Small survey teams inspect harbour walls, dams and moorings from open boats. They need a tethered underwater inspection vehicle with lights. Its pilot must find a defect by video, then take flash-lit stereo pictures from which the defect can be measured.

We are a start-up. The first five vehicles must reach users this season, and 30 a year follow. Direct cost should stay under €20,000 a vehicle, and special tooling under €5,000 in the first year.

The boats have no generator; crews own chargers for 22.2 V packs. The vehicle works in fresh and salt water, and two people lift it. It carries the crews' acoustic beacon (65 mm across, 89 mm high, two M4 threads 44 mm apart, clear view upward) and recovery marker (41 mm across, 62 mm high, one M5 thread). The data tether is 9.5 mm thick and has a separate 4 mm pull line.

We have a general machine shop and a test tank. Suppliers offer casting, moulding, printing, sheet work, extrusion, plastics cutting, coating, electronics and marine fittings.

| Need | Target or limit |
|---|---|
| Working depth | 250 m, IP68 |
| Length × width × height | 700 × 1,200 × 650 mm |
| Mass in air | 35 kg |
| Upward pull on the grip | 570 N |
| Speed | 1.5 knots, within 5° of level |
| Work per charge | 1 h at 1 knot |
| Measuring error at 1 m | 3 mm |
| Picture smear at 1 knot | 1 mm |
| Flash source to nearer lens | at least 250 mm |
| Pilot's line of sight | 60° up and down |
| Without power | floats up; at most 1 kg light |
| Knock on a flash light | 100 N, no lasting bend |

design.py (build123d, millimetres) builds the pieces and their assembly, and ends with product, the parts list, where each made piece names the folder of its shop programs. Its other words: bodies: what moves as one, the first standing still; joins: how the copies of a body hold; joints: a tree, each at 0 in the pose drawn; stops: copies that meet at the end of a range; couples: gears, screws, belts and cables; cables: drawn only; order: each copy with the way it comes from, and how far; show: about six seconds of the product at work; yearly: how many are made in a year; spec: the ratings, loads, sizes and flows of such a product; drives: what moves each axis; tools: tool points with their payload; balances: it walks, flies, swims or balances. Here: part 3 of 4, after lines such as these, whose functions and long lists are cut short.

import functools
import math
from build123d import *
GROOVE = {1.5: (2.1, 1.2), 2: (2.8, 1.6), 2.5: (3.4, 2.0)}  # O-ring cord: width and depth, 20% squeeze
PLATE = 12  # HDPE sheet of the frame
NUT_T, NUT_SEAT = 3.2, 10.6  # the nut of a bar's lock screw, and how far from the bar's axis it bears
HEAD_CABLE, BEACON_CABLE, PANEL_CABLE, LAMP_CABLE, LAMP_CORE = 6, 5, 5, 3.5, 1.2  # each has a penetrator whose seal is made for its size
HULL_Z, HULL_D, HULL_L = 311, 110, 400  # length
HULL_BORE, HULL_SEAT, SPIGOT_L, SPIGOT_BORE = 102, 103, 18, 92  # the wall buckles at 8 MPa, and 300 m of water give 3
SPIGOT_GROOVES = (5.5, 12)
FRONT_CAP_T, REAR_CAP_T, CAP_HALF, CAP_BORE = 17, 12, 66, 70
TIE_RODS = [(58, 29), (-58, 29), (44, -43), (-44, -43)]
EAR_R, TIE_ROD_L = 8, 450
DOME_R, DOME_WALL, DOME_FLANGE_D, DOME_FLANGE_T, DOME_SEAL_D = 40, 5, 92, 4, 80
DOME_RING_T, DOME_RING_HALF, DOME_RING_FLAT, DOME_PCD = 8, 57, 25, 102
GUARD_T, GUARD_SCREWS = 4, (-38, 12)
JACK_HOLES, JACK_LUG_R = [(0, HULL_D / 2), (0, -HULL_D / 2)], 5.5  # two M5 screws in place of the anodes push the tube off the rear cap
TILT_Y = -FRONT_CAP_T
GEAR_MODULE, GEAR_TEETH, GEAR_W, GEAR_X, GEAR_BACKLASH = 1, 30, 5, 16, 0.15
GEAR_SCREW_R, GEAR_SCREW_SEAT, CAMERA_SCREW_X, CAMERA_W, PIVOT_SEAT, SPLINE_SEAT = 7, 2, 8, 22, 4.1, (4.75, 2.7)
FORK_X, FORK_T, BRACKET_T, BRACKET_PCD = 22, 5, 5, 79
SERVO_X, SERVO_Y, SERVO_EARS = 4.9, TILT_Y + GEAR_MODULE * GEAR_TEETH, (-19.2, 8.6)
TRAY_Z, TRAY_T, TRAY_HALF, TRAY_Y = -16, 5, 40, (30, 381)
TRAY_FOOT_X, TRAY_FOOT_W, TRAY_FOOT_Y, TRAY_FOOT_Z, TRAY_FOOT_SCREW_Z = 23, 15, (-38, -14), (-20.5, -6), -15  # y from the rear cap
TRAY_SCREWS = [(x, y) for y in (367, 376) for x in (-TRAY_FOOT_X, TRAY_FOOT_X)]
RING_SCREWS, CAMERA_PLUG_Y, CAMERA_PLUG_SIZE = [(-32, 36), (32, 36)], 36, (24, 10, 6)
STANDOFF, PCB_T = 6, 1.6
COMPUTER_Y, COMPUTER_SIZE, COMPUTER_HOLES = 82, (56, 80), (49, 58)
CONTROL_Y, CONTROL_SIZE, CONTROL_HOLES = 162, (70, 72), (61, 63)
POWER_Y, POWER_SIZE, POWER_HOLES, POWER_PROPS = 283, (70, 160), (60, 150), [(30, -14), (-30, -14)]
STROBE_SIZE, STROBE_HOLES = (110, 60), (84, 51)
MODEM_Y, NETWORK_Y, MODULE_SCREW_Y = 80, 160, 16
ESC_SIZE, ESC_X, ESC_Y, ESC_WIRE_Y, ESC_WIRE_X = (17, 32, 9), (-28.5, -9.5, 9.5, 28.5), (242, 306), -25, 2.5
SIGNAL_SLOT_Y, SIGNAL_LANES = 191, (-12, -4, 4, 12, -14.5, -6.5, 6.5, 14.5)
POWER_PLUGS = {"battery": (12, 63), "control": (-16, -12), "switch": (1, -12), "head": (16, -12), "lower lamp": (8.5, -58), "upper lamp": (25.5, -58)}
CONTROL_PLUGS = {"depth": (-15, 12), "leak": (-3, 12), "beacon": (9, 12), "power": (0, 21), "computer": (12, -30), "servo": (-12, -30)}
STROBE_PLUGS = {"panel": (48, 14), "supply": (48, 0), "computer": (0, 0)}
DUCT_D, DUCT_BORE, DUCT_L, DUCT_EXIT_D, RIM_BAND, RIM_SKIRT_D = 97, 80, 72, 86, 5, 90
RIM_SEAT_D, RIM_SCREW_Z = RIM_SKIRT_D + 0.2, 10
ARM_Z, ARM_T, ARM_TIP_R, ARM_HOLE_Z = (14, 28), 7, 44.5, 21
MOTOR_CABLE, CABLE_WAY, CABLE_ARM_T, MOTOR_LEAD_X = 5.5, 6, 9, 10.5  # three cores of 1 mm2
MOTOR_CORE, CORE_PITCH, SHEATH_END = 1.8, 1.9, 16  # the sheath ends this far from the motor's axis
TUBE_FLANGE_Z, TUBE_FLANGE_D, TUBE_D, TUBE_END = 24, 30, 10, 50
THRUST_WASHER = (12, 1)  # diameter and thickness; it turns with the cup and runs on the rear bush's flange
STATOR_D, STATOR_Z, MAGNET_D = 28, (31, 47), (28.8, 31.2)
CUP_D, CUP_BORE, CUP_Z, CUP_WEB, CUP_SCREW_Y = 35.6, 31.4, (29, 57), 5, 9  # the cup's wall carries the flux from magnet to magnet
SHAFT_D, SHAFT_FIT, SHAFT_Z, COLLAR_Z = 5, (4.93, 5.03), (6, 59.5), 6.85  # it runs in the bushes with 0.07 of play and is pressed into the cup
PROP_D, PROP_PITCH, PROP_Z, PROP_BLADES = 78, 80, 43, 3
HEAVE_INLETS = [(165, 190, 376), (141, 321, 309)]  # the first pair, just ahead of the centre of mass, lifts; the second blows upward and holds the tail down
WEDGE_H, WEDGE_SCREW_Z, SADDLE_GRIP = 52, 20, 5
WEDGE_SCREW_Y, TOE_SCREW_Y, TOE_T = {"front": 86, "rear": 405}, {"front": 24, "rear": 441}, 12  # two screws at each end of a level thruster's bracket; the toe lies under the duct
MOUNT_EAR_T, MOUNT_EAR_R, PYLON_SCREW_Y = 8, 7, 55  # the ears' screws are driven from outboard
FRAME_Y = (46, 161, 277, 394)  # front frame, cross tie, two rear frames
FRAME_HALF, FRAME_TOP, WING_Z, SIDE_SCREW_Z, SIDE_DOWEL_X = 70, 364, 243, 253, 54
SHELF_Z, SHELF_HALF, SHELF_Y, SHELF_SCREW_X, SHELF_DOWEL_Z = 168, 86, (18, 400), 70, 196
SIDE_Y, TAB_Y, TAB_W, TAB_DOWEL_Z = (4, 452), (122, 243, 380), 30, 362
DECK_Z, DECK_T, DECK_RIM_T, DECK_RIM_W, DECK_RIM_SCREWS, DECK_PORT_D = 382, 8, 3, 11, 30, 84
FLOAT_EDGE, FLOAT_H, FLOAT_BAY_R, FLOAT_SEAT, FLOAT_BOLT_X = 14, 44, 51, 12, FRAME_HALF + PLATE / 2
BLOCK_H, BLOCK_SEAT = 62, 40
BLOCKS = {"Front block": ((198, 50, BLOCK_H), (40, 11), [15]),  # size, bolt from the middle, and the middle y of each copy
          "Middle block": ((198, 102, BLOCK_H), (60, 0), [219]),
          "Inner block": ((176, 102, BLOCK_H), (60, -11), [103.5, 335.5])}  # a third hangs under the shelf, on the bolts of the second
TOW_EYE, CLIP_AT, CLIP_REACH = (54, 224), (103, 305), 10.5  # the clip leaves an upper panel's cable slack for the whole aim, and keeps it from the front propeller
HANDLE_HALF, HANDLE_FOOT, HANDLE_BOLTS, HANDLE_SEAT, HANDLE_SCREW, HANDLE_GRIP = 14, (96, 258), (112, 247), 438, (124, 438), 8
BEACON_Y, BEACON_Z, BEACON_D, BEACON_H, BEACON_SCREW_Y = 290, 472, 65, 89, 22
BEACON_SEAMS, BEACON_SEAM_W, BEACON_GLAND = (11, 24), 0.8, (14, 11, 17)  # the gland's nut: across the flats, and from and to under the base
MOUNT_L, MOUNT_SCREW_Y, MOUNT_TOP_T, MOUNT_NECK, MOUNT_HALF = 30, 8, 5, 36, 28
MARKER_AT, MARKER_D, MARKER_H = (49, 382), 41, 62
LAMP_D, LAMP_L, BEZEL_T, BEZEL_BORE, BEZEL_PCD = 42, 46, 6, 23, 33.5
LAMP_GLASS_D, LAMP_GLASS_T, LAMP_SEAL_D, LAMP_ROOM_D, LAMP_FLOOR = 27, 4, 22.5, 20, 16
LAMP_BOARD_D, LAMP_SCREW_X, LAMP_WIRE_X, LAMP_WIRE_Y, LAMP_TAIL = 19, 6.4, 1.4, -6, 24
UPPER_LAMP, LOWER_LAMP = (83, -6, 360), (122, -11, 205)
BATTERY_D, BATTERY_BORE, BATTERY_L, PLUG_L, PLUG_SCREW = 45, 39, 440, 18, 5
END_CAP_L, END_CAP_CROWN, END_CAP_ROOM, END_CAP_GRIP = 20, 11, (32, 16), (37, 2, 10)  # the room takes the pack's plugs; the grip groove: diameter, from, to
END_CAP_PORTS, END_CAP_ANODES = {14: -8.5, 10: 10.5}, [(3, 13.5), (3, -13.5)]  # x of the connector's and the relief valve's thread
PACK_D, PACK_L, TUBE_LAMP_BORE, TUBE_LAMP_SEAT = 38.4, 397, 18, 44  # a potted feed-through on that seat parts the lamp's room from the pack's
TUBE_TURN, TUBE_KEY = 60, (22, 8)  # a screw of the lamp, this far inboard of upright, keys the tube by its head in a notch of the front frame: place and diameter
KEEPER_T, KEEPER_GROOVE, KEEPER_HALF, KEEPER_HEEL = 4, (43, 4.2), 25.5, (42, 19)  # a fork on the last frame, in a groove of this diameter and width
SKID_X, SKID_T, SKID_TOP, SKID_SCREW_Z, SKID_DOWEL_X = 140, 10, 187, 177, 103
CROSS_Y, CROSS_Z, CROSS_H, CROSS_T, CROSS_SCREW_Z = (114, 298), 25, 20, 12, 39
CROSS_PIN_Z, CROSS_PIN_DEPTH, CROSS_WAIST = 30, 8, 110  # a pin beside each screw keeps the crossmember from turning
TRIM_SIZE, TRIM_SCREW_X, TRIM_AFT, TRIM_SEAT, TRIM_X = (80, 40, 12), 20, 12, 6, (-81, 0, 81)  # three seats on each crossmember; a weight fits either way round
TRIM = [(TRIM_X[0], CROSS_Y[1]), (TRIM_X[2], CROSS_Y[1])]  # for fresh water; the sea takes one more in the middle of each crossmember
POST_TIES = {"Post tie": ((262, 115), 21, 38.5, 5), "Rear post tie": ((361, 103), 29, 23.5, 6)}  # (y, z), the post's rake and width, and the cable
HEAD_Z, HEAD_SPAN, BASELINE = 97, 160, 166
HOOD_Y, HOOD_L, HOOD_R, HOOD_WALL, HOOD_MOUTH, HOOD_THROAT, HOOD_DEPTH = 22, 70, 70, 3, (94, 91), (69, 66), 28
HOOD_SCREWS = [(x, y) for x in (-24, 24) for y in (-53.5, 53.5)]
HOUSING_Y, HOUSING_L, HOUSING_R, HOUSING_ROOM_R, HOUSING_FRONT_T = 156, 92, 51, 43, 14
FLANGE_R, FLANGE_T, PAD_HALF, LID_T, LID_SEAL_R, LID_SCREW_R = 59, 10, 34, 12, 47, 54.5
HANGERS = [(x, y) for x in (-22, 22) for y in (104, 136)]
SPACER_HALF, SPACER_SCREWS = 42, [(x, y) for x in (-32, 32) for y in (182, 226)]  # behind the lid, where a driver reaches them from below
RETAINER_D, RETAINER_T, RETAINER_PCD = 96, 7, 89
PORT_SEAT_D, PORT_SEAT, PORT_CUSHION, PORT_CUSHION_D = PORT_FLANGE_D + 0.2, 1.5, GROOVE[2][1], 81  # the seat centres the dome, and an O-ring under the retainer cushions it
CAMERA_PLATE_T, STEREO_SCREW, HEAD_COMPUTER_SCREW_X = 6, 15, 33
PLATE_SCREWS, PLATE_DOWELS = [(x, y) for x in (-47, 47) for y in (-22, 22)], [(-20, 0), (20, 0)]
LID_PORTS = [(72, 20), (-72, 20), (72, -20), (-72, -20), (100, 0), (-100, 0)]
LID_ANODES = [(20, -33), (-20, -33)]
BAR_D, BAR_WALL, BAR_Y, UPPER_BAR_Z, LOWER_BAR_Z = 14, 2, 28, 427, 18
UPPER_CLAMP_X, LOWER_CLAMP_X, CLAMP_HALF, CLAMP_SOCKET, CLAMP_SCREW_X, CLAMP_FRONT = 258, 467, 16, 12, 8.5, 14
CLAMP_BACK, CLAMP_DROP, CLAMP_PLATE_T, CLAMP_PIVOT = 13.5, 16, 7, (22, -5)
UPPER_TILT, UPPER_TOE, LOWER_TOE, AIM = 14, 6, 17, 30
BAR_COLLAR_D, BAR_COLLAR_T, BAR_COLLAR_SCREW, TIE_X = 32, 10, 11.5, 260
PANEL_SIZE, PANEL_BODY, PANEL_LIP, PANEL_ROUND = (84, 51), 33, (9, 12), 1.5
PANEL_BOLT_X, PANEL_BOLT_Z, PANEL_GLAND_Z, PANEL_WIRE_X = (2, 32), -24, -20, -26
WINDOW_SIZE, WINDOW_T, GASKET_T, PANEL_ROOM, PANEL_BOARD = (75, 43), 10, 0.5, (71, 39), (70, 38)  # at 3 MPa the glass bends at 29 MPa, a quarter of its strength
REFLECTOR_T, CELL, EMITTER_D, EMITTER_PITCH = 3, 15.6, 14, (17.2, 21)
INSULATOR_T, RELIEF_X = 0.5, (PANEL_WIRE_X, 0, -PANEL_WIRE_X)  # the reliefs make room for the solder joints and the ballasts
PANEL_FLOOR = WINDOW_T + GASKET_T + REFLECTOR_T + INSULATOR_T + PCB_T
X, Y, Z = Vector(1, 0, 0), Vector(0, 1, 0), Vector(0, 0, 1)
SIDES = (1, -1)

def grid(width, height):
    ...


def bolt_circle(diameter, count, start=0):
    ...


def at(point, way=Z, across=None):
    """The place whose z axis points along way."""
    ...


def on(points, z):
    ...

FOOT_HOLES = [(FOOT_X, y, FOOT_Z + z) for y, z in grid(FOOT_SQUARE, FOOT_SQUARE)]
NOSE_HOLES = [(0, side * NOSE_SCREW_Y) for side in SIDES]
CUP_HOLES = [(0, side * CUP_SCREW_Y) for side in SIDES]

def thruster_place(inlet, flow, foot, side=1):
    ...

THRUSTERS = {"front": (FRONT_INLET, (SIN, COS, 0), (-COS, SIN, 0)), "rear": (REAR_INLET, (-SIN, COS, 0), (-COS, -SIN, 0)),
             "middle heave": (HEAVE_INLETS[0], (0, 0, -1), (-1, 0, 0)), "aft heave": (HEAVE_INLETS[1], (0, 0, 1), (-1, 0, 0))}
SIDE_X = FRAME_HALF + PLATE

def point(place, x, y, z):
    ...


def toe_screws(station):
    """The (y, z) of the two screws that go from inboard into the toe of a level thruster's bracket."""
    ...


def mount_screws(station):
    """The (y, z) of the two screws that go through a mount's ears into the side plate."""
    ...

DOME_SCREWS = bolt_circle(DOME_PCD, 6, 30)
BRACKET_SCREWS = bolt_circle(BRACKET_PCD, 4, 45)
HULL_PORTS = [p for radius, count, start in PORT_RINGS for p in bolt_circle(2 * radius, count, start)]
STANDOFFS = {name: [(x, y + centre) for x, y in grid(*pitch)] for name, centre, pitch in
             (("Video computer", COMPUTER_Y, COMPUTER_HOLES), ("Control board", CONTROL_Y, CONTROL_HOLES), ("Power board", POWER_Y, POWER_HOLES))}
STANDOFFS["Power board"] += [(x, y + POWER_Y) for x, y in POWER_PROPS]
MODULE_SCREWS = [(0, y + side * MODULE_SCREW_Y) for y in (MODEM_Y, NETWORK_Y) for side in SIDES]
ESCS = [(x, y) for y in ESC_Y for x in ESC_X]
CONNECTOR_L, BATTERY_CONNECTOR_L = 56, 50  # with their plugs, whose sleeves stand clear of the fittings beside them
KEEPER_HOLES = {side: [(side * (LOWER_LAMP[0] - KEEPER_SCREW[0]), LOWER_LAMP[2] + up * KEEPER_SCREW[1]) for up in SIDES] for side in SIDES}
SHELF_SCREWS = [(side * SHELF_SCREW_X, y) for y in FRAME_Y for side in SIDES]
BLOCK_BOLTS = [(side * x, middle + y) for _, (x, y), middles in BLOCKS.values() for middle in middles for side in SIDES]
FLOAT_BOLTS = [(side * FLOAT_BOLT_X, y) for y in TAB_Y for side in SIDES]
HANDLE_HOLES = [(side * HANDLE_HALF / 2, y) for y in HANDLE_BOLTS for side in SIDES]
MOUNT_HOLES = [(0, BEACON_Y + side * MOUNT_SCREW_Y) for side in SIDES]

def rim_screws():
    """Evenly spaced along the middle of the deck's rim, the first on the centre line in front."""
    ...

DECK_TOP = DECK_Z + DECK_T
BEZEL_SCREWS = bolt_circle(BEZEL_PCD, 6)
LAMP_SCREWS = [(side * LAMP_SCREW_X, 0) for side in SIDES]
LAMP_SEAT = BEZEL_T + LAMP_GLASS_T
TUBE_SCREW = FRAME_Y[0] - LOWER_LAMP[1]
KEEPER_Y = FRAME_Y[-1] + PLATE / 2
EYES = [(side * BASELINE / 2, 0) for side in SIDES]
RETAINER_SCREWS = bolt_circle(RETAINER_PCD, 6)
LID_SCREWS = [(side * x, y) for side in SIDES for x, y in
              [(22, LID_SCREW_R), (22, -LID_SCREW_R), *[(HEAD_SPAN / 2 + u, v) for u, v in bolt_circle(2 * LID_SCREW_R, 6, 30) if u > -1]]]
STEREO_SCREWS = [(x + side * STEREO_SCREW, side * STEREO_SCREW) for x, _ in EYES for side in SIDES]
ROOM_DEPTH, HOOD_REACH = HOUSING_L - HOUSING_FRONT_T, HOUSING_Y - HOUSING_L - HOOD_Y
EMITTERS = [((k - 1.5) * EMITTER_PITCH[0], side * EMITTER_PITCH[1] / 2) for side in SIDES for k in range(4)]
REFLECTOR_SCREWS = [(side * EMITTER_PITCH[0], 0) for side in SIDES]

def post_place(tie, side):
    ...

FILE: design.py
# ---------------------------------------------------------------- where each copy goes, in the order of assembly
PLACES, ORDER, JOINS, BODIES, JOINTS, STOPS, DRIVES = {}, [], [], {"frame": []}, [], [], []


def put(steps, piece, places, way=Z, travel=30, join=None):
    """Adds copies of a piece. Each comes in from way, in its own coordinates; join is (other copy, how)."""
    names, by_way = [], {}
    for place in places if isinstance(places, list) else [places]:
        PLACES.setdefault(piece, []).append(place)
        names.append(f"{piece}-{len(PLACES[piece])}")
        by_way.setdefault(tuple(round(v, 4) for v in point(place, *way) - place.position), []).append(names[-1])
    if steps is not None:
        steps.extend({"put": some, "from": list(direction), "travel": travel} for direction, some in by_way.items())
    if join:
        JOINS.extend([name, *join] for name in names)
    return names if isinstance(places, list) else names[0]


def screws(steps, piece, base, seats, way=Z):
    """Screws whose heads bear at seats, in the coordinates of base, and face along way."""
    return put(steps, piece, [base * at(p, way) for p in seats], travel=float(piece.rpartition("x")[2]) + 2)


def washers(steps, piece, base, seats, way=Z):
    return put(steps, piece, [base * at(p, way) for p in seats], travel=12)


def cross_dowels(steps, plate, spots, thread):
    return put(steps, "Cross dowel M5", [plate * at((u, v, PLATE / 2), Z, thread) for u, v in spots], travel=PLATE + 2)


def group(steps, name, members, way, travel):
    steps.append({"group": name, "steps": members})
    steps.append({"put": ["@" + name], "from": [round(v, 4) for v in way], "travel": travel})


def forward(y, x=0, z=0):
    return at((x, y, z), -Y, X)


def aft(y, x=0, z=0):
    return at((x, y, z), Y, X)


def axis_of(place, way=Z):
    return point(place, *way) - place.position


def lock_nut(steps, bore, way):
    """The nut of a bar's lock screw: it comes along the bore from this way, and drops into its pocket."""
    name = put(None, "Nut M4", bore * at(-Y * NUT_SEAT, Y, Z))
    steps.append({"put": [name], "path": [axis_of(bore, Y * (NUT_SEAT - NUT_T / 2)), axis_of(bore, way * 40)]})
    return name


ORIGIN, HULL = Pos(0, 0, 0), Pos(0, 0, HULL_Z)
SHELF_TOP = SHELF_Z + PLATE

# shelf, cross frames and buoyancy blocks
shelf = put(ORDER, "Shelf", Pos(0, 0, SHELF_Z))
put(ORDER, "Plate nut M4", [Pos(x, y, SHELF_TOP) for x, y in SPACER_SCREWS], travel=14, join=(shelf, "press"))
for piece, y in zip(("Front frame", "Cross tie", "Rear frame", "Rear frame"), FRAME_Y):
    steps, place = [], forward(y + PLATE / 2)
    frame = put(steps, piece, place)
    cross_dowels(steps, place, [(side * SHELF_SCREW_X, SHELF_DOWEL_Z) for side in SIDES], Y)
    cross_dowels(steps, place, [(side * SKID_DOWEL_X, SKID_SCREW_Z) for side in SIDES], X)
    if piece != "Cross tie":
        cross_dowels(steps, place, [(side * SIDE_DOWEL_X, SIDE_SCREW_Z) for side in SIDES], X)
    if y == FRAME_Y[-1]:
        put(steps, "Eye nut M6", place * at((*TOW_EYE, 0), -Z, X))
        screws(steps, "Flat screw M6x20", place, [(*TOW_EYE, PLATE)])
        put(steps, "Plate nut M5", [place * Pos(u, v, PLATE) for side in SIDES for u, v in KEEPER_HOLES[side]], travel=14, join=(frame, "press"))
    group(ORDER, f"frame at {y}", steps, Z, 40)
screws(ORDER, "Flat screw M5x35", ORIGIN, on(SHELF_SCREWS, SHELF_Z), -Z)
for piece, (_, _, middles) in BLOCKS.items():
    put(ORDER, piece, [Pos(0, y, SHELF_TOP) for y in middles], travel=220)
screws(ORDER, "Flat screw M5x60", ORIGIN, on(BLOCK_BOLTS[:-2], SHELF_Z), -Z)
put(ORDER, "Spacer M5x40", [Pos(x, y, SHELF_TOP) for x, y in BLOCK_BOLTS], travel=70)
put(ORDER, "Inner block", at((0, BLOCK_BOLTS[-1][1] + BLOCKS["Inner block"][1][1], SHELF_Z), -Z, X))
put(ORDER, "Spacer M5x40", [at(p, -Z) for p in on(BLOCK_BOLTS[-2:], SHELF_Z)], travel=70)

washers(ORDER, "Large washer M5", ORIGIN, on(BLOCK_BOLTS[-2:], SHELF_Z - BLOCK_SEAT), -Z)
screws(ORDER, "Cap screw M5x110", ORIGIN, on(BLOCK_BOLTS[-2:], SHELF_Z - BLOCK_SEAT - 1), -Z)
washers(ORDER, "Large washer M5", ORIGIN, on(BLOCK_BOLTS, SHELF_TOP + BLOCK_SEAT))
washers(ORDER, "Lock nut M5", ORIGIN, on(BLOCK_BOLTS, SHELF_TOP + BLOCK_SEAT + 1))

# stereo head
HEAD, head = forward(HOUSING_Y, z=HEAD_Z), []
housing = put(head, "Stereo housing", HEAD)
put(head, "Dowel 3x10", [HEAD * Pos(u, v, ROOM_DEPTH - 4.5) for u, v in PLATE_DOWELS], -Z, 12, (housing, "press"))
steps, CAMERA_PLATE = [], HEAD * Pos(0, 0, ROOM_DEPTH)
put(steps, "Camera plate", CAMERA_PLATE)
put(steps, "Stereo camera", [CAMERA_PLATE * Pos(x, 0, -CAMERA_PLATE_T) for x, _ in EYES], -Z, 40)
screws(steps, "Cap screw M3x10", CAMERA_PLATE, on(STEREO_SCREWS, 0))
put(steps, "Head computer", CAMERA_PLATE * Pos(0, 0, -CAMERA_PLATE_T), -Z)
screws(steps, "Cap screw M3x8", CAMERA_PLATE, [(side * HEAD_COMPUTER_SCREW_X, 0, -CAMERA_PLATE_T - 3) for side in SIDES], -Z)
group(head, "stereo cameras", steps, Y, 115)
screws(head, "Cap screw M4x12", CAMERA_PLATE, on(PLATE_SCREWS, -CAMERA_PLATE_T), -Z)
for x, _ in EYES:
    place = HEAD * Pos(x, 0, HOUSING_L)
    put(head, "O-ring 71x2.5", place * Pos(0, 0, -PORT_SEAT - GROOVE[2.5][1] / 2))
    put(head, "Stereo dome", place * Pos(0, 0, -PORT_SEAT))
    put(head, "O-ring 77x2", place * Pos(0, 0, DOME_FLANGE_T - PORT_SEAT + PORT_CUSHION / 2), travel=45)
    put(head, "Dome retainer", place, travel=45)
    screws(head, "Cap screw M3x12", place, on(RETAINER_SCREWS, RETAINER_T))
steps = []
put(steps, "Stereo lid", HEAD)
put(steps, "Lid seal", HEAD * Pos(0, 0, -GROOVE[2.5][1] / 2))
put(steps, "Standoff M3x6", [HEAD * Pos(u, v, 0) for u, v in grid(*STROBE_HOLES)], travel=10)
put(steps, "Strobe board", HEAD * Pos(0, 0, STANDOFF))
screws(steps, "Cap screw M3x6", HEAD, on(grid(*STROBE_HOLES), STANDOFF + PCB_T))
put(steps, "Head connector", [HEAD * at((u, v, -LID_T), -Z) for u, v in LID_PORTS[:-1]], travel=12)
put(steps, "Anode", [HEAD * at((u, v, -LID_T), -Z) for u, v in LID_ANODES], travel=8)
put(steps, "Vent plug", HEAD * at((*LID_PORTS[-1], -LID_T), -Z), travel=12)
group(head, "stereo lid", steps, Y, 40)
screws(head, "Cap screw M4x20", HEAD, on(LID_SCREWS, -LID_T), -Z)
HOOD, steps = forward(HOOD_Y, z=HEAD_Z), []
guard = put(steps, "Front guard", HOOD)
core = put(steps, "Guard core", HOOD * Pos(0, 0, -HOOD_WALL), -Z, 80, (guard, "glue"))
put(steps, "Guard collar", HOOD * Pos(0, 0, -HOOD_REACH), -Z, 40, (core, "glue"))
group(head, "front guard", steps, -Y, 80)
screws(head, "Cap screw M4x45", HOOD, on(HOOD_SCREWS, -4))
put(head, "Head spacer", Pos(0, 0, SHELF_Z - PLATE))
screws(head, "Flat screw M6x20", ORIGIN, on(HANGERS, SHELF_Z))
group(ORDER, "stereo head", head, -Z, 60)
washers(ORDER, "Washer M4", ORIGIN, on(SPACER_SCREWS, SHELF_Z - PLATE), -Z)
screws(ORDER, "Cap screw M4x25", ORIGIN, on(SPACER_SCREWS, SHELF_Z - PLATE - 0.8), -Z)

# hull: the front cap carries dome and camera, the rear cap all leads and the tray. The tray stands open in the frames until every cable is on it.
# For service the front cap comes off, the camera plug is parted, and the tube slides forward off the wired tray.
FRONT_CAP, nose = forward(0, z=HULL_Z), []
TILT = HULL * Pos(0, TILT_Y, 0)
put(nose, "Front cap", FRONT_CAP)
put(nose, "O-ring 99x2.5", [FRONT_CAP * Pos(0, 0, -z) for z in SPIGOT_GROOVES], -Z, 20)
eye, steps = [], []
bracket = put(eye, "Camera bracket", HULL)
put(eye, "Bush 4x5.5x4", [TILT * at((side * FORK_X, 0, 0), -side * X) for side in SIDES], travel=6, join=(bracket, "press"))
SERVO = HULL * at((SERVO_X, SERVO_Y, 0), X, -Z)
servo_case, servo_output = put(None, "Servo case", SERVO), put(None, "Servo output", SERVO)
eye.append({"put": [servo_case, servo_output], "from": [1, 0, 0], "travel": 40})
screws(eye, "Tapping screw 2.2x9.5", SERVO, [(x, 0, 2.5) for x in SERVO_EARS])
SERVO_GEAR, CRADLE_GEAR = HULL * at((GEAR_X, SERVO_Y, 0), X, Y) * Rot(0, 0, 180 / GEAR_TEETH), TILT * at((GEAR_X, 0, 0), X, Y)
servo_gear = put(None, "Servo gear", SERVO_GEAR, join=(servo_output, "press"))  # the spline drives it and the screw keeps it on
eye.append({"put": [servo_gear], "path": [[3.4, 0, 0], [0, 40, 0]]})
BODIES["servo"] = [servo_output, servo_gear, *screws(eye, "Cap screw M2x6", SERVO_GEAR, [(0, 0, GEAR_W)])]
cradle, cradle_gear = put(steps, "Cradle", TILT), put(steps, "Cradle gear", CRADLE_GEAR)
BODIES["camera"] = [cradle, cradle_gear, *screws(steps, "Tapping screw 2.2x6.5", CRADLE_GEAR, [(0, side * GEAR_SCREW_R, GEAR_SCREW_SEAT) for side in SIDES]),
                    put(steps, "Pilot camera", TILT, -Y), *screws(steps, "Cap screw M2x6", TILT, [(side * CAMERA_SCREW_X, 12.5, 0) for side in SIDES], Y)]
group(eye, "cradle", steps, -Y, 40)
BODIES["camera"] += put(eye, "Dowel 4x16", [TILT * at((side * (CAMERA_W / 2 + 0.5), 0, 0), side * X) for side in SIDES], travel=18, join=(cradle, "glue"))
group(nose, "pilot camera", eye, Y, 60)
screws(nose, "Cap screw M3x10", HULL, [(x, BRACKET_T, z) for x, z in BRACKET_SCREWS], Y)
DOME = FRONT_CAP * Pos(0, 0, FRONT_CAP_T)
put(nose, "O-ring 80x2.5", DOME * Pos(0, 0, -GROOVE[2.5][1] / 2))
put(nose, "Pilot dome", DOME)
put(nose, "Dome ring", DOME, travel=45)
screws(nose, "Button screw M4x16", DOME, on(DOME_SCREWS, DOME_RING_T))
for side in SIDES:
    put(nose, "Dome guard", HULL * at((side * (CAP_HALF + GUARD_T / 2) - GUARD_T / 2, 0, 0), X, Y), side * Z)
    screws(nose, "Button screw M4x10", HULL, [(side * (CAP_HALF + GUARD_T), -FRONT_CAP_T / 2, z) for z in GUARD_SCREWS], side * X)
tail, TAIL = [], at((0, HULL_L, HULL_Z), Y, -X)
put(tail, "Rear cap", TAIL)
put(tail, "O-ring 99x2.5", [TAIL * Pos(0, 0, -z) for z in SPIGOT_GROOVES], -Z, 20)
FITTINGS = {0: "Head penetrator M10", 1: "Lamp penetrator M10", 2: "Main switch", 3: "Vent plug", 4: "Lamp penetrator M10", 5: "Tether connector",
            12: "Power penetrator M10", 13: "Beacon penetrator M10", 14: "Depth sensor", 15: "Power penetrator M10"}  # the other eight take the motor cables
for k, (x, z) in sorted(enumerate(HULL_PORTS), key=lambda port: port[0] in (2, 3, 5)):  # the tall ones last
    put(tail, FITTINGS.get(k, "Penetrator M10"), aft(HULL_L + REAR_CAP_T, x, HULL_Z + z), travel=12)
put(tail, "Anode", [TAIL * Pos(u, v, REAR_CAP_T) for u, v in JACK_HOLES], travel=8)
put(tail, "Tray foot", [HULL * Pos(side * TRAY_FOOT_X, HULL_L, 0) for side in SIDES], -Y, 40)
screws(tail, "Cap screw M4x20", HULL, [(side * TRAY_FOOT_X, HULL_L + TRAY_FOOT_Y[1], TRAY_FOOT_SCREW_Z) for side in SIDES], -Y)
TRAY, steps = HULL * Pos(0, 0, TRAY_Z), []
tray = put(steps, "Tray", TRAY)
ring = put(steps, "Tray ring", HULL, -Y)
PROBE = HULL * Pos(0, TRAY_Y[0] - 1, 1.5 - HULL_BORE / 2) * Rot(0, 0, 180)
put(steps, "Leak probe", PROBE, -Y, join=(ring, "glue"))
screws(steps, "Tapping screw 2.9x13", TRAY, on(RING_SCREWS, 0), -Z)
put(steps, "Camera plug", TRAY * Pos(0, CAMERA_PLUG_Y, TRAY_T), join=(tray, "glue"))
put(steps, "Tether modem", TRAY * at((0, MODEM_Y, 0), -Z, X))
put(steps, "Network switch", TRAY * at((0, NETWORK_Y, 0), -Z, X))
screws(steps, "Cap screw M3x10", TRAY, on(MODULE_SCREWS, TRAY_T))
put(steps, "Speed controller", [TRAY * at((x, y, 0), -Z, X) for x, y in ESCS], join=(tray, "glue"))  # with heat-conducting tape
for (piece, posts), y in zip(STANDOFFS.items(), (COMPUTER_Y, CONTROL_Y, POWER_Y)):
    put(steps, "Standoff M3x6", [TRAY * Pos(u, v, TRAY_T) for u, v in posts], travel=10)
    put(steps, piece, TRAY * Pos(0, y, TRAY_T + STANDOFF))
    screws(steps, "Cap screw M3x6", TRAY, on(posts, TRAY_T + STANDOFF + PCB_T))
group(tail, "tray", steps, -Y, 30)
screws(tail, "Cap screw M3x10", TRAY, on(TRAY_SCREWS, 0), -Z)
RODS = [(x, HULL_Z + z) for x, z in TIE_RODS]
put(ORDER, "Tie rod", [forward(TILT_Y - DOME_RING_T - 5.5, x, z) for x, z in RODS], travel=TIE_ROD_L)
put(ORDER, "Spacer M5x40", [aft(0, x, z) for x, z in RODS], -Z, 80)
group(ORDER, "tail", tail, Y, HULL_L + 20)
washers(ORDER, "Washer M5", TAIL, on(TIE_RODS, REAR_CAP_T))
washers(ORDER, "Lock nut M5", TAIL, on(TIE_RODS, REAR_CAP_T + 1))


def lamp(steps, piece, place):
    put(steps, piece, place)
    put(steps, "Lamp board", place * at((0, 0, LAMP_FLOOR), -Z, X))
    screws(steps, "Cap screw M2x6", place, on(LAMP_SCREWS, LAMP_FLOOR - PCB_T), -Z)
    put(steps, "O-ring 22.5x1.5", place * Pos(0, 0, LAMP_SEAT + GROOVE[1.5][1] / 2), -Z)
    put(steps, "Lamp window", place * Pos(0, 0, BEZEL_T), -Z)
    put(steps, "Bezel", place, -Z)
    screws(steps, "Cap screw M2.5x8", place, on(BEZEL_SCREWS, 2.5), -Z)


# battery tubes and lamps: the pack is plugged to its cap on the bench and goes in with it; the lamp, on slack leads, is plugged last
END_CAPS, TUBE_LAMPS = {}, {side: aft(LOWER_LAMP[1], side * LOWER_LAMP[0], LOWER_LAMP[2]) * Rot(0, 0, -side * TUBE_TURN) for side in SIDES}
for side in SIDES:
    steps, place = [], TUBE_LAMPS[side]
    tube, END_CAPS[side] = place * Pos(0, 0, LAMP_L), place * Pos(0, 0, LAMP_L + BATTERY_L) * Rot(0, 0, 90 - 90 * side)
    put(steps, "Battery tube", tube)
    put(steps, "Battery pack", tube * Pos(0, 0, LAMP_TAIL + 0.5), travel=BATTERY_L)
    cap, end = [], END_CAPS[side]
    put(cap, "End cap", end)
    put(cap, "O-ring 35x2.5", end * Pos(0, 0, 5 - PLUG_L), -Z, 10)
    put(cap, "Relief valve", end * Pos(END_CAP_PORTS[10], 0, END_CAP_L), travel=12)
    put(cap, "Battery connector", end * Pos(END_CAP_PORTS[14], 0, END_CAP_L), travel=14)
    put(cap, "Anode", [end * Pos(u, v, END_CAP_L) for u, v in END_CAP_ANODES], travel=8)
    group(steps, f"end cap {side}", cap, Y, 30)
    for way in (Y, -Y):
        screws(steps, "Flat screw M3x10", end, [way * BATTERY_D / 2 - Z * PLUG_SCREW], way)
    plug = []
    lamp(plug, "Tube lamp body", place)
    put(plug, "Feed-through M8", place * Pos(0, 0, TUBE_LAMP_SEAT), travel=36)
    put(plug, "O-ring 35x2.5", tube * Pos(0, 0, LAMP_TAIL - 5), travel=10)
    group(steps, f"lower lamp {side}", plug, -Y, 30)
    for piece, way in (("Button screw M4x8", -Y), ("Flat screw M3x8", Y)):
        screws(steps, piece, place, [way * BATTERY_D / 2 + Z * TUBE_SCREW], way)
    group(ORDER, f"battery {side}", steps, -Y, 600)
    keeper = put(None, "Tube keeper", at((side * LOWER_LAMP[0], KEEPER_Y, LOWER_LAMP[2]), Y, side * X))
    ORDER.append({"put": [keeper], "path": [-side * X * 7.5, Y * 110]})
    screws(ORDER, "Cap screw M5x16", ORIGIN, [(x, KEEPER_Y + KEEPER_T, z) for x, z in KEEPER_HOLES[side]], Y)
    steps, place = [], aft(UPPER_LAMP[1], side * UPPER_LAMP[0], UPPER_LAMP[2])
    lamp(steps, "Lamp body", place)
    put(steps, "Lamp penetrator M8", place * Pos(0, 0, LAMP_L + LAMP_TAIL), travel=10)
    group(ORDER, f"upper lamp {side}", steps, -Y, 60)
    put(ORDER, "Washer M16", place * Pos(0, 0, LAMP_L + PLATE), travel=30)
    put(ORDER, "Thin nut M16", place * Pos(0, 0, LAMP_L + PLATE + 3), travel=30)


def thruster(steps, name, place, propeller):
    """Builds one thruster, and lists its rotor, axis and drive."""
    motor, rotor = [], []
    tube = put(motor, "Bearing tube", place)
    stator = put(motor, "Stator", place, join=(tube, "glue"))
    spider = put(motor, "Spider", place, -Z)
    resin = put(None, "Motor potting", place)
    motor.append({"put": [resin], "in_place": "poured"})
    JOINS.extend([resin, wetted, "glue"] for wetted in (spider, tube, stator))
    put(motor, "Bush 5x7x5", [place * at((0, 0, ARM_Z[0]), -Z), place * Pos(0, 0, TUBE_END)], travel=8, join=(tube, "press"))
    for side in SIDES:
        put(motor, "Insert M3x4", place * at((0, side * ARM_TIP_R, ARM_HOLE_Z), side * Y), travel=6, join=(spider, "press"))
    cup = put(rotor, "Rotor cup", place)
    turning = [cup, put(rotor, "Shaft", place, join=(cup, "press"), travel=55), put(rotor, "Magnet ring", place, -Z, 45, (cup, "glue"))]
    turning.append(put(rotor, "Thrust washer", place * Pos(0, 0, CUP_Z[1] - CUP_WEB - THRUST_WASHER[1]), -Z, 50, (cup, "glue")))  # its epoxy also seals the shaft's seat
    turning.append(put(rotor, "E-clip 4", place * Pos(0, 0, CUP_Z[1]), -X, 10))
    group(motor, f"{name} rotor", rotor, axis_of(place), 55)
    turning.append(put(motor, "Shaft collar", place * Pos(0, 0, COLLAR_Z), -Z, 12))
    turning += screws(motor, "Set screw M3x3", place, [(SHAFT_FIT[0] / 2 + 3, 0, COLLAR_Z + 3)], X)
    put(motor, "Nose cone", place, -Z, 20)
    screws(motor, "Cap screw M3x25", place, on(NOSE_HOLES, TUBE_FLANGE_Z + 4 - 25), -Z)
    turning.append(put(motor, propeller, place, travel=35))
    turning += screws(motor, "Cap screw M3x8", place, on(CUP_HOLES, CUP_Z[1] + 3))
    put(steps, "Duct", place)
    group(steps, f"{name} motor", motor, -axis_of(place), 80)
    for side in SIDES:
        screws(steps, "Flat screw M3x10", place, [(0, side * DUCT_D / 2, ARM_HOLE_Z)], side * Y)
    put(steps, "Inlet rim", place, -Z, 45)
    for side in SIDES:
        screws(steps, "Flat screw M3x8", place, [(0, side * DUCT_D / 2, RIM_SCREW_Z)], side * Y)
    BODIES[f"{name} rotor"] = turning
    JOINTS.append({"name": name, "type": "hinge", "on": "frame", "moves": f"{name} rotor", "at": point(place, 0, 0, PROP_Z), "axis": axis_of(place)})
    DRIVES.append({"joint": name, "by": [stator, turning[2]], "rated": 0.35, "peak": 0.55, "speed": 3500 * 6})


SIDE_NAMES, PROPELLERS = {1: "port", -1: "starboard"}, {1: "Propeller", -1: "Left propeller"}


def mount_thruster(order, side, station, piece, hand):
    """Builds a thruster on its mount, and screws that to the side plate."""
    steps, layout, name = [], THRUSTERS[station], f"{SIDE_NAMES[side]} {station}"
    place, toes = thruster_place(*layout, side), toe_screws(station)
    thruster(steps, name, place, PROPELLERS[side * hand])
    if toes:
        foot = []
        wedge_copy = put(foot, piece, HULL * Rot(0, 90 - 90 * side, 0))
        put(foot, "Plate nut M4", [at((side * (SIDE_X + TOE_T), *p), side * X) for p in toes], travel=14, join=(wedge_copy, "press"))
        group(steps, f"{name} bracket", foot, axis_of(place, X), 30)
    else:
        put(steps, piece, Pos(0, layout[0][1], 0) * Rot(0, 0, 90 - 90 * side), -X)
    screws(steps, "Cap screw M3x16", place * Pos(SADDLE_GRIP, 0, 0), FOOT_HOLES, X)
    group(order, f"{name} thruster", steps, side * X, 60)
    seats = [(side * (SIDE_X + MOUNT_EAR_T), *p) for p in mount_screws(station)]
    washers(order, "Washer M4", ORIGIN, seats, side * X)
    screws(order, "Cap screw M4x20", Pos(side * 0.8, 0, 0), seats, side * X)
    seats = [(side * FRAME_HALF, *p) for p in toes]
    washers(order, "Large washer M4", ORIGIN, seats, -side * X)
    screws(order, "Cap screw M4x25", Pos(-side, 0, 0), seats, -side * X)


# side plates: each takes its level thrusters on the bench, and its heave thrusters once it is on the frames
for side in SIDES:
    flank, plate = [], at((side * (FRAME_HALF + PLATE / 2) - PLATE / 2, 0, 0), X, Y)
    side_plate = put(flank, "Side plate", plate)
    put(flank, "Plate nut M4", [at((side * FRAME_HALF, *p), -side * X) for station in THRUSTERS for p in mount_screws(station)], travel=14, join=(side_plate, "press"))
    cross_dowels(flank, plate, [(y, TAB_DOWEL_Z) for y in TAB_Y], Y)
    clip = at((side * SIDE_X, *CLIP_AT), side * X, Y)
    put(flank, "Cable clip", clip)
    screws(flank, "Tapping screw 4.2x13", clip, [(CLIP_REACH, 0, 2.4)])
    mount_thruster(flank, side, "front", "Front bracket", 1)
    mount_thruster(flank, side, "rear", "Rear bracket", -1)
    group(ORDER, f"{SIDE_NAMES[side]} flank", flank, side * X, 80)
    seats = [(side * SIDE_X, y, SIDE_SCREW_Z) for y in (FRAME_Y[0], *FRAME_Y[2:])]
    washers(ORDER, "Washer M5", ORIGIN, seats, side * X)
    screws(ORDER, "Cap screw M5x35", Pos(side, 0, 0), seats, side * X)
    mount_thruster(ORDER, side, "middle heave", "Long pylon", 1)
    mount_thruster(ORDER, side, "aft heave", "Short pylon", -1)

# deck, floats, handle and beacon
put(ORDER, "Lower float", ORIGIN, travel=40)
top, DECK = [], Pos(0, 0, DECK_TOP)
put(top, "Deck", Pos(0, 0, DECK_Z))
put(top, "Deck rim", DECK)
screws(top, "Button screw M3x12", ORIGIN, on(rim_screws(), DECK_Z), -Z)
put(top, "Upper float", DECK)
steps = []
put(steps, "Handle", ORIGIN)
put(steps, "Left handle", ORIGIN, -X)
put(steps, "Nut M4", at((-HANDLE_GRIP, *HANDLE_SCREW), -X, Y), travel=12)
screws(steps, "Cap screw M4x20", ORIGIN, [(HANDLE_GRIP, *HANDLE_SCREW)], X)
GRIPS = [(side * HANDLE_HALF / 2, BAR_Y, UPPER_BAR_Z) for side in SIDES]
for side, grip in zip(SIDES, GRIPS):
    lock_nut(steps, Pos(*grip), side * X)
group(top, "handle", steps, Z, 50)
screws(top, "Cap screw M5x65", ORIGIN, on(HANDLE_HOLES, HANDLE_SEAT))
washers(top, "Washer M5", ORIGIN, on(HANDLE_HOLES, DECK_Z), -Z)
washers(top, "Lock nut M5", ORIGIN, on(HANDLE_HOLES, DECK_Z - 1), -Z)
steps = []
mount = put(steps, "Beacon mount", DECK * Pos(0, BEACON_Y, 0))
put(steps, "Insert M5x8", [at(p, -Z) for p in on(MOUNT_HOLES, DECK_TOP)], travel=10, join=(mount, "press"))
put(steps, "Beacon", Pos(0, BEACON_Y, BEACON_Z))
screws(steps, "Cap screw M4x12", Pos(0, BEACON_Y, BEACON_Z - MOUNT_TOP_T), [(0, side * BEACON_SCREW_Y, 0) for side in SIDES], -Z)
group(top, "beacon", steps, Z, 50)
put(top, "Marker strobe", DECK * Pos(*MARKER_AT, 0), travel=50)
screws(top, "Flat screw M5x20", ORIGIN, on([*MOUNT_HOLES, MARKER_AT], DECK_Z), -Z)
group(ORDER, "deck", top, Z, 40)
put(ORDER, "Spacer M5x12", [DECK * Pos(x, y, 0) for x, y in FLOAT_BOLTS], travel=40)
washers(ORDER, "Large washer M5", DECK, on(FLOAT_BOLTS, FLOAT_SEAT))
screws(ORDER, "Cap screw M5x50", DECK, on(FLOAT_BOLTS, FLOAT_SEAT + 1))

# closing the hull: thrusters, lamps and beacon were plugged on the open tray as they went on; the tube slides over it, and the tie rods are drawn tight
put(ORDER, "Hull tube", aft(0, z=HULL_Z), -Z, HULL_L + 10)
group(ORDER, "nose", nose, -Y, 70)
washers(ORDER, "Dome nut M5", DOME, on(TIE_RODS, DOME_RING_T))

# skid
CROSSMEMBERS, SKIDS = [forward(y + CROSS_T / 2) for y in CROSS_Y], {}
for side in SIDES:
    SKIDS[side] = put(ORDER, "Skid side", at((side * (SKID_X + SKID_T / 2) - SKID_T / 2, 0, 0), X, Y), side * Z, 30)
    seats = [(side * (SKID_X + SKID_T), y, SKID_SCREW_Z) for y in FRAME_Y]
    washers(ORDER, "Washer M5", ORIGIN, seats, side * X)
    screws(ORDER, "Cap screw M5x55", Pos(side, 0, 0), seats, side * X)
crossmembers = put(ORDER, "Crossmember", CROSSMEMBERS, -Y, 40)
for side in SIDES:
    for y, member in zip(CROSS_Y, crossmembers):
        put(ORDER, "Dowel 4x16", at((side * (SKID_X - CROSS_PIN_DEPTH), y, CROSS_PIN_Z), side * X), travel=20, join=(member, "press"))
    seats = [(side * (SKID_X + SKID_T), y, CROSS_SCREW_Z) for y in CROSS_Y]
    washers(ORDER, "Washer M5", ORIGIN, seats, side * X)
    screws(ORDER, "Cap screw M5x20", Pos(side, 0, 0), seats, side * X)
for x, y in TRIM:
    place = Pos(x, y, CROSS_Z - TRIM_SIZE[2])
    put(ORDER, "Trim weight", place, -Z)
    screws(ORDER, "Cap screw M5x16", place, [(side * TRIM_SCREW_X, 0, TRIM_SEAT) for side in SIDES], -Z)

# light bars
upper_bar = put(ORDER, "Upper bar", at((0, BAR_Y, UPPER_BAR_Z), X, Y), travel=300)
screws(ORDER, "Set screw M4x8", ORIGIN, [(x, BAR_Y - BAR_D / 2 - 8, z) for x, _, z in GRIPS], -Y)
COLLARS = [at((side * SKID_X, BAR_Y, LOWER_BAR_Z), -side * X, -side * Y) for side in SIDES]
put(ORDER, "Bar collar", COLLARS, -Y, 30)
for place in COLLARS:
    screws(ORDER, "Cap screw M3x16", place, [(0, BAR_COLLAR_SCREW, -SKID_T)], -Z)
lower_bar = put(ORDER, "Lower bar", at((0, BAR_Y, LOWER_BAR_Z), X, Y), travel=640)
for place in COLLARS:
    screws(ORDER, "Set screw M4x8", place, [(0, -BAR_D / 2 - 8, BAR_COLLAR_T / 2)], -Y)
ORDER.append({"put": put(None, "Cable tie", [at((side * TIE_X, BAR_Y, LOWER_BAR_Z), X, Y) for side in SIDES], join=(lower_bar, "tie")), "in_place": "tied"})
for tie, side in (("Post tie", 1), ("Post tie", -1), ("Rear post tie", 1)):
    ORDER.append({"put": [put(None, tie, post_place(tie, side), join=(SKIDS[side], "tie"))], "in_place": "tied"})


def panel(name, clamp, hand, toe, bar):
    """One strobe panel on its clamp; hand is -1 for the mirrored clamp. Gives the panel's place."""
    steps, (x, y) = [], CLAMP_PIVOT
    place = (clamp * Pos(hand * x, y, -CLAMP_DROP - PANEL_SIZE[1] / 2) * Rot(0, 0, -hand * toe) * forward(PANEL_BOLT_Z, -hand * PANEL_BOLT_X[0])
             * Rot(0, 0, 90 - 90 * hand))
    housing, floor = put(steps, "Panel housing" if hand > 0 else "Left panel housing", place), place * Pos(0, 0, -PANEL_FLOOR)
    light = []
    board = put(light, "Panel board", floor)
    emitters = put(light, "Emitter", [floor * Pos(u, v, PCB_T) for u, v in EMITTERS], travel=5, join=(board, "solder"))
    group(steps, f"{name} board", light, axis_of(place), 20)
    copies = [housing, board, *emitters, put(steps, "Panel insulator", floor * Pos(0, 0, PCB_T)), put(steps, "Reflector", floor * Pos(0, 0, PCB_T + INSULATOR_T)),
              *screws(steps, "Flat screw M3x10", floor, on(REFLECTOR_SCREWS, PCB_T + INSULATOR_T + REFLECTOR_T))]
    # The window is bedded in elastic marine polyurethane, which fills the 1 mm gap round its whole edge and follows its flexing; the water presses it onto its seat.
    gasket = put(steps, "Panel gasket", place * Pos(0, 0, -WINDOW_T - GASKET_T), join=(housing, "glue"))
    copies += [gasket, put(steps, "Panel window", place * Pos(0, 0, -WINDOW_T), join=(gasket, "glue")),
               put(steps, "Penetrator M8", place * at((-PANEL_SIZE[0] / 2, 0, PANEL_GLAND_Z), -X), travel=10)]
    holder = put(steps, "Panel clamp" if hand > 0 else "Left panel clamp", clamp)
    seats = [(u, hand * (PANEL_SIZE[1] / 2 + CLAMP_PLATE_T), PANEL_BOLT_Z) for u in PANEL_BOLT_X]
    copies += [holder, *washers(steps, "Washer M4", place, seats, hand * Y), *screws(steps, "Hexagon bolt M4x14", place * Pos(0, hand * 0.8, 0), seats, hand * Y),
               *[lock_nut(steps, clamp * Pos(side * hand * CLAMP_SCREW_X, 0, 0), -hand * X) for side in SIDES]]
    put(ORDER, "Cross dowel M4", at(clamp.position, axis_of(clamp, hand * X), Y), travel=20, join=(bar, "glue"))  # the stop screw's nut, inside the bar
    group(ORDER, name, steps, axis_of(clamp, hand * X), 40)
    (pin,) = screws(ORDER, "Set screw M4x25", Pos(clamp.position), [Y * CLAMP_BACK], Y)
    locks = screws(ORDER, "Set screw M4x8", clamp, [(side * CLAMP_SCREW_X, -BAR_D / 2 - 8, 0) for side in SIDES], -Y)
    BODIES[name] = copies + locks
    tilt = UPPER_TILT if bar == upper_bar else 0
    JOINTS.append({"name": f"{name} aim", "type": "hinge", "on": "frame", "moves": name, "at": clamp.position, "axis": X, "range": [-AIM - tilt, AIM - tilt], "holds_by": [locks[0], bar]})
    STOPS.extend({"joint": f"{name} aim", "at": end, "between": [holder, pin]} for end in JOINTS[-1]["range"])
    return place


UPPER_PANELS = {side: panel(f"upper {SIDE_NAMES[side]} panel", Pos(side * UPPER_CLAMP_X, BAR_Y, UPPER_BAR_Z) * Rot(UPPER_TILT, 0, 0), side, UPPER_TOE, upper_bar) for side in SIDES}

LOWER_PANELS = {side: panel(f"lower {SIDE_NAMES[side]} panel", Pos(side * LOWER_CLAMP_X, BAR_Y, LOWER_BAR_Z) * Rot(0, 180, 0), -side, LOWER_TOE, lower_bar) for side in SIDES}
JOINTS.append({"name": "camera tilt", "type": "hinge", "on": "frame", "moves": "camera", "at": TILT.position, "axis": X, "range": [-90, 90]})
JOINTS.append({"name": "servo", "type": "hinge", "on": "frame", "moves": "servo", "at": SERVO.position, "axis": X})
DRIVES.append({"joint": "camera tilt", "by": [servo_case, servo_output], "rated": 0.06, "peak": 0.17, "speed": 60})


# ---------------------------------------------------------------- cables
CABLES = []


def cable(d, corners, finish="black rubber", radius=None, first="frame", rest="frame"):
    """A cable through corners, each rounded as far as its neighbours allow; it starts on the body first and runs on the body rest."""
    spots = [Vector(p) for p in corners]
    ways = [(b - a).normalized() for a, b in zip(spots, spots[1:])]
    runs = [(b - a).length for a, b in zip(spots, spots[1:])]
    wants = [0, *((radius or 3.4 * d) * math.tan(math.radians(u.get_angle(v)) / 2) for u, v in zip(ways, ways[1:])), 0]
    shares = [min(1, run / max(a + b, 0.01)) for run, a, b in zip(runs, wants, wants[1:])]
    through = [(spots[0], ways[0])]
    for k in range(1, len(spots) - 1):
        cut = wants[k] * min(shares[k - 1], shares[k])
        through += [(spots[k] - ways[k - 1] * cut, ways[k - 1]), (spots[k] + ways[k] * cut, ways[k])]
    through.append((spots[-1], ways[-1]))
    through = [a for a, b in zip(through, through[1:]) if (a[0] - b[0]).length > 0.8] + through[-1:]
    CABLES.append({"d": d, "finish": finish, "through": [[rest if k else first, p, w] for k, (p, w) in enumerate(through)]})


def pair(d, corners, apart):
    """A red and a black core side by side; apart is the way from one to the other."""
    for side, finish in zip(SIDES, ("red plastic", "black plastic")):
        cable(d, [Vector(p) + apart * side * d / 2 for p in corners], finish)


def via_port(k, side=1, reach=48, depth=26):
    """In through a port of the hull's rear cap, from behind."""
    x, z = HULL_PORTS[k]
    return [(side * x, HULL_L + reach, HULL_Z + z), (side * x, HULL_L - depth, HULL_Z + z)]


def via_lid(k):
    """From behind into the plug on a connector of the head's lid."""
    x, z = LID_PORTS[k]
    return [(x, HOUSING_Y + LID_T + CONNECTOR_L + gap, HEAD_Z + z) for gap in (28, 0)]


def from_lid(k, x, z):
    """The leads from a connector of the head's lid to a plug of the strobe board."""
    u, v = LID_PORTS[k]
    pair(1.8, [(u, HOUSING_Y + 4, HEAD_Z + v), (u, HOUSING_Y - 30, HEAD_Z + v), (x, HOUSING_Y - 30, HEAD_Z + z), onto_strobe_board(x, z)], Z)


def onto(plug, height, plugs=CONTROL_PLUGS, board_y=CONTROL_Y):
    """Down from this height onto a plug of a board in the hull."""
    x, y = plugs[plug]
    return [(x, board_y + y, height), (x, board_y + y, PLUG_Z)]


def onto_strobe_board(x, z):
    return x, HOUSING_Y - STANDOFF - PCB_T - 9, HEAD_Z + z


def along_post(tie, *reaches):
    """Along the inside of a post of the port skid, these distances above its cable tie."""
    return [point(post_place(tie, 1), -SKID_T / 2 - POST_TIES[tie][3] / 2, 0, reach) for reach in reaches]


def flipped(corners, side):
    return [(side * x, y, z) for x, y, z in corners]


KEEL_Z, TRAY_LOW = 248, HULL_Z + TRAY_Z  # the cables run aft between the hull and the middle block
BOARD_LOW, BOARD_TOP = TRAY_LOW + TRAY_T + STANDOFF, TRAY_LOW + TRAY_T + STANDOFF + PCB_T
ESC_Z, PLUG_Z = TRAY_LOW - ESC_SIZE[2] / 2, BOARD_TOP + 9
ON_BLOCKS = SHELF_TOP + BLOCK_H + 2.2
SERVICE_LOOP = [(58, 108, ON_BLOCKS), (94, 120, ON_BLOCKS), (94, 124, 196), (94, 149, 196), (94, 149, ON_BLOCKS), (52, 146, ON_BLOCKS)]
BEHIND = HULL_L + 56  # where the cables rise to the rear cap


def keel(x):
    return [(x, HULL_L - 6, KEEL_Z), (x, BEHIND, KEEL_Z - 14)]


MOTOR_RUNS = [  # from the foot to the hull's port, the way on inside, and the speed controller
    ([(62.5, 64.8, HULL_Z), (62.5, 88, 266), (8.5, 125, KEEL_Z), *keel(8.5)], 9, [(9.8, 300, 276)], (ESC_X[2], ESC_Y[0])),
    ([(53, 388.8, HULL_Z), (64, BEHIND + 14, HULL_Z)], 17, [(9.3, 376, ESC_Z)], (ESC_X[2], ESC_Y[1])),
    ([(64.5, 190, 355), (64.5, 190, 262), (14.5, 225, KEEL_Z), *keel(14.5)], 10, [(26.9, 330, 281), (27.5, 286, 281)], (ESC_X[3], ESC_Y[0])),
    ([(63, HEAVE_INLETS[1][1], HEAVE_INLETS[1][2] + ARM_HOLE_Z), (63, HEAVE_INLETS[1][1], 262), (20.5, 351, KEEL_Z), *keel(20.5)], 11, [(35, 368, ESC_Z)], (ESC_X[3], ESC_Y[1]))]
for side in SIDES:
    for layout, (run, port, inside, (x, y)) in zip(THRUSTERS.values(), MOTOR_RUNS):
        place, end = thruster_place(*layout, side), y + ESC_SIZE[1] / 2
        through = via_port(port, reach=run[-1][1] - HULL_L, depth=8)
        cable(MOTOR_CABLE, [point(place, SHEATH_END, 0, ARM_HOLE_Z), *flipped([*run, *through, *inside, (x, end + 9, ESC_Z), (x, end, ESC_Z)], side)])
        for beside, finish in ((-CORE_PITCH, "blue plastic"), (0, "green plastic"), (CORE_PITCH, "white plastic")):
            cable(MOTOR_CORE, [point(place, u, beside, z) for u, z in ((MOTOR_LEAD_X, STATOR_Z[0] - 2), (MOTOR_LEAD_X, ARM_HOLE_Z), (SHEATH_END, ARM_HOLE_Z))], finish)
    x, y, z = UPPER_LAMP
    cable(LAMP_CABLE, flipped([(x, y + LAMP_FLOOR + 14, z), (x, 90, z), (64.5, 96, z - 12), (64.5, 104, 266), *SERVICE_LOOP, (26, 146, ON_BLOCKS), (26, HULL_L + 10, ON_BLOCKS), (34, BEHIND + 24, ON_BLOCKS),
                        *via_port(1, reach=80), (25.5, 340, 343), *onto("upper lamp", 343, POWER_PLUGS, POWER_Y)], side))
    end, (u, v), (x, _) = END_CAPS[side], HULL_PORTS[12], POWER_PLUGS["battery"]
    tip, mouth = point(end, END_CAP_PORTS[14], 0, END_CAP_L + BATTERY_CONNECTOR_L), POWER_Y + POWER_SIZE[1] / 2 + 1
    cable(7.5, [tip, tip + Y * 28, *flipped([(56, tip.Y + 28, tip.Z), (u, 496, 236), (u, 496, HULL_Z + v), (u, HULL_L + REAR_CAP_T + 5, HULL_Z + v)], side)])
    for way, finish in ((1, "red plastic"), (-1, "black plastic")):
        cable(2.9, [*[(side * u + way * 1.5, HULL_L + gap, HULL_Z + v) for gap in (REAR_CAP_T + 5, -8)], *[(side * x + way * 3.6, mouth + gap, BOARD_TOP + 4) for gap in (10, 0)]], finish)
        cable(2.9, [point(end, w, way * 2.5, z) for w, z in ((9, -PLUG_L - 0.5), (9, -9), (END_CAP_PORTS[14], 0), (END_CAP_PORTS[14], END_CAP_L - END_CAP_CROWN))], finish)
    run = [(u, HULL_L + REAR_CAP_T + 5, HULL_Z + v + 2.2), (u, 388, HULL_Z + v + 2.2), (20, 368, 334), (12, 300, 334), *onto("lower lamp", 334, POWER_PLUGS, POWER_Y)]
    pair(1.2, flipped(run, side), X)  # the lower lamp's cores
    pair(1.2, [point(end, w, 0, z) for w, z in ((-2, -PLUG_L - 0.5), (-2, -12), (-12, -6), (-12, END_CAP_L - END_CAP_CROWN))], Z)
    lower, upper = TUBE_LAMPS[side], aft(UPPER_LAMP[1], side * UPPER_LAMP[0], UPPER_LAMP[2])
    for u, finish in ((LAMP_WIRE_X, "red plastic"), (-LAMP_WIRE_X, "black plastic")):
        lead = [(u, LAMP_WIRE_Y, LAMP_FLOOR), (u, LAMP_WIRE_Y + 1, LAMP_FLOOR + 8), (u, 0, LAMP_FLOOR + 13)]
        turns = 3 * bolt_circle(15 + u, 8)  # slack, so that the lower lamp comes out before it is unplugged
        slack = [(u, 0, TUBE_LAMP_SEAT + 12), *[(a, b, TUBE_LAMP_SEAT + 13 + 0.4 * k) for k, (a, b) in enumerate(turns)], (4 + u, 0, LAMP_L + LAMP_TAIL - 3), (4 + u, 0, LAMP_L + LAMP_TAIL + 0.5)]
        cable(LAMP_CORE, [point(upper, *p) for p in (*lead, (u, 0, LAMP_FLOOR + 15))], finish)
        cable(LAMP_CORE, [point(lower, *p) for p in (*lead, *slack)], finish)
    for level, place in (("upper", UPPER_PANELS[side]), ("lower", LOWER_PANELS[side])):
        body, gland = f"{level} {SIDE_NAMES[side]} panel", [point(place, x, 0, PANEL_GLAND_Z) for x in (PANEL_WIRE_X - 8, -PANEL_SIZE[0] / 2 - 24)]
        for u, finish in ((-1, "red plastic"), (1, "black plastic")):
            core = [(PANEL_WIRE_X - 8, 0, PANEL_GLAND_Z - u), (PANEL_WIRE_X + 2.5 * u, 0, PANEL_GLAND_Z - u), (PANEL_WIRE_X + 2.5 * u, 0, -PANEL_FLOOR)]
            cable(1.2, [point(place, *p) for p in core], finish, first=body, rest=body)
        if level == "upper":
            run = [(182, 58, 377), (136, 122, 337), *[(SIDE_X + 3.7, CLIP_AT[0], CLIP_AT[1] + z) for z in (36, -57)], (94.5, 104, 228), (94.5, 116, 160), (94.5, 252, 160)]
        else:
            run = [(360, 26, 56), (300, BAR_Y, 30), (TIE_X + 20, BAR_Y, 27.5), (TIE_X - 20, BAR_Y, 27.5), (190, 44, 36), (152, 97, 62), (133, 100, 58), *along_post("Post tie", -62, 34), (116, 298, 146), (116, 298, 77), (72, 298, 77)]
        k = (0 if level == "upper" else 2) + (side < 0)
        cable(PANEL_CABLE, [*gland, *flipped(run, side), *via_lid(k)], radius=40, first=body)
        from_lid(k, side * STROBE_PLUGS["panel"][0], math.copysign(STROBE_PLUGS["panel"][1], LID_PORTS[k][1]))
for (x, y), lane in zip(ESCS, SIGNAL_LANES):
    for u, finish in ((ESC_WIRE_X, "red plastic"), (-ESC_WIRE_X, "black plastic")):
        cable(2.4, [(x + u, y - ESC_SIZE[1] / 2, ESC_Z), (x + u, y + ESC_WIRE_Y, ESC_Z), (x + u, y + ESC_WIRE_Y, BOARD_LOW)], finish)
    cable(1.2, [(x, y - 8, ESC_Z - ESC_SIZE[2] / 2), (x, y - 8, ESC_Z - 13), (lane, SIGNAL_SLOT_Y, ESC_Z - 13), (lane, SIGNAL_SLOT_Y, BOARD_LOW)], "white plastic")
HEAD_PLUG = onto("head", 338, POWER_PLUGS, POWER_Y)
cable(HEAD_CABLE, [*reversed(HEAD_PLUG), (28, 330, 332), *reversed(via_port(0, reach=92, depth=36)), (40, HULL_L + 92, 170), *along_post("Rear post tie", 54, -30), (100, 310, HEAD_Z), *via_lid(4)])
from_lid(4, *STROBE_PLUGS["supply"])
cable(3, [(*HEAD_PLUG[0][:2], 322), (38, 256, 322), (43.5, 236, 312), (43.5, 224, 289), (19, 204, 289), (19, NETWORK_Y + 22, 289)], "blue plastic")  # the head's Ethernet pairs
cable(3, [onto_strobe_board(*STROBE_PLUGS["supply"]), (48, 124, HEAD_Z), (20, 124, HEAD_Z), (20, 110, HEAD_Z)], "blue plastic")
cable(BEACON_CABLE, [(0, BEACON_Y, BEACON_Z - BEACON_GLAND[2]), (0, BEACON_Y, 438), (0, 420, 438), (6, 490, 416), *via_port(13, reach=90), (6, 340, 342), *onto("beacon", 342)])
for beside, finish in ((1.2, "red plastic"), (-1.2, "white plastic")):
    u, z = HULL_PORTS[2]
    run = [(u, HULL_L + 4, HULL_Z + z), (u, 372, HULL_Z + z), (1, 342, 348), *onto("switch", 348, POWER_PLUGS, POWER_Y)]
    cable(2, [Vector(p) + X * beside for p in run], finish)
u, z = HULL_PORTS[14]
cable(2.5, [(u, HULL_L + 4, HULL_Z + z), (u, 360, HULL_Z + z), (CONTROL_PLUGS["depth"][0], 330, 338), *onto("depth", 338)], "grey plastic")
cable(2, [point(PROBE, 0, -14, 2), point(PROBE, 0, -50, 2), (32, 185, 277), (45, 196, 297), (41, 190, 328), *onto("leak", 328)], "grey plastic")
u, z = HULL_PORTS[5]
cable(3, [(u, HULL_L + 4, HULL_Z + z), (u, 378, HULL_Z + z), (-44, 356, 308), (-43, 340, 290), (-19, 270, 270), (-19, 130, 272), (-12, 124, ESC_Z), (-12, MODEM_Y + 30, ESC_Z)], "blue plastic")
cable(3, [(10, MODEM_Y + 30, ESC_Z), (10, NETWORK_Y - 22, ESC_Z)], "blue plastic")
cable(3, [(-10, NETWORK_Y - 22, ESC_Z - 1), (-4, COMPUTER_Y + 42, ESC_Z - 1), (-4, COMPUTER_Y + 42, 330), (-10, COMPUTER_Y + 22, 330), (-10, COMPUTER_Y + 22, BOARD_LOW + 15)], "blue plastic")
cable(2.5, [(10, COMPUTER_Y + 32, BOARD_LOW + 16), (10, COMPUTER_Y + 32, 332), *onto("computer", 332)], "grey plastic")
cable(2.5, [*reversed(onto("power", 328)), *onto("control", 328, POWER_PLUGS, POWER_Y)], "red plastic")
PLUG_TOP = TRAY_LOW + TRAY_T + CAMERA_PLUG_SIZE[2]


def nose_loop(x, y):
    """The slack that lets the front cap come 70 mm out before the camera plug is parted."""
    return [(-20, y, HULL_Z + 10), (-20, y, HULL_Z + 36), (24, y, HULL_Z + 36), (24, y, HULL_Z + 12), (x, y, HULL_Z + 12), (x, y, PLUG_TOP)]


cable(2, [(-2, TILT_Y + 10, HULL_Z), (-2, -1, HULL_Z), (-18, 2, HULL_Z + 2), *nose_loop(8, CAMERA_PLUG_Y - 3)], "grey plastic", first="camera")
cable(2, [(-6, CAMERA_PLUG_Y + 2, PLUG_TOP), (-6, CAMERA_PLUG_Y + 2, 322), (-8, COMPUTER_Y - 30, 322), (-8, COMPUTER_Y - 30, BOARD_TOP)], "grey plastic")
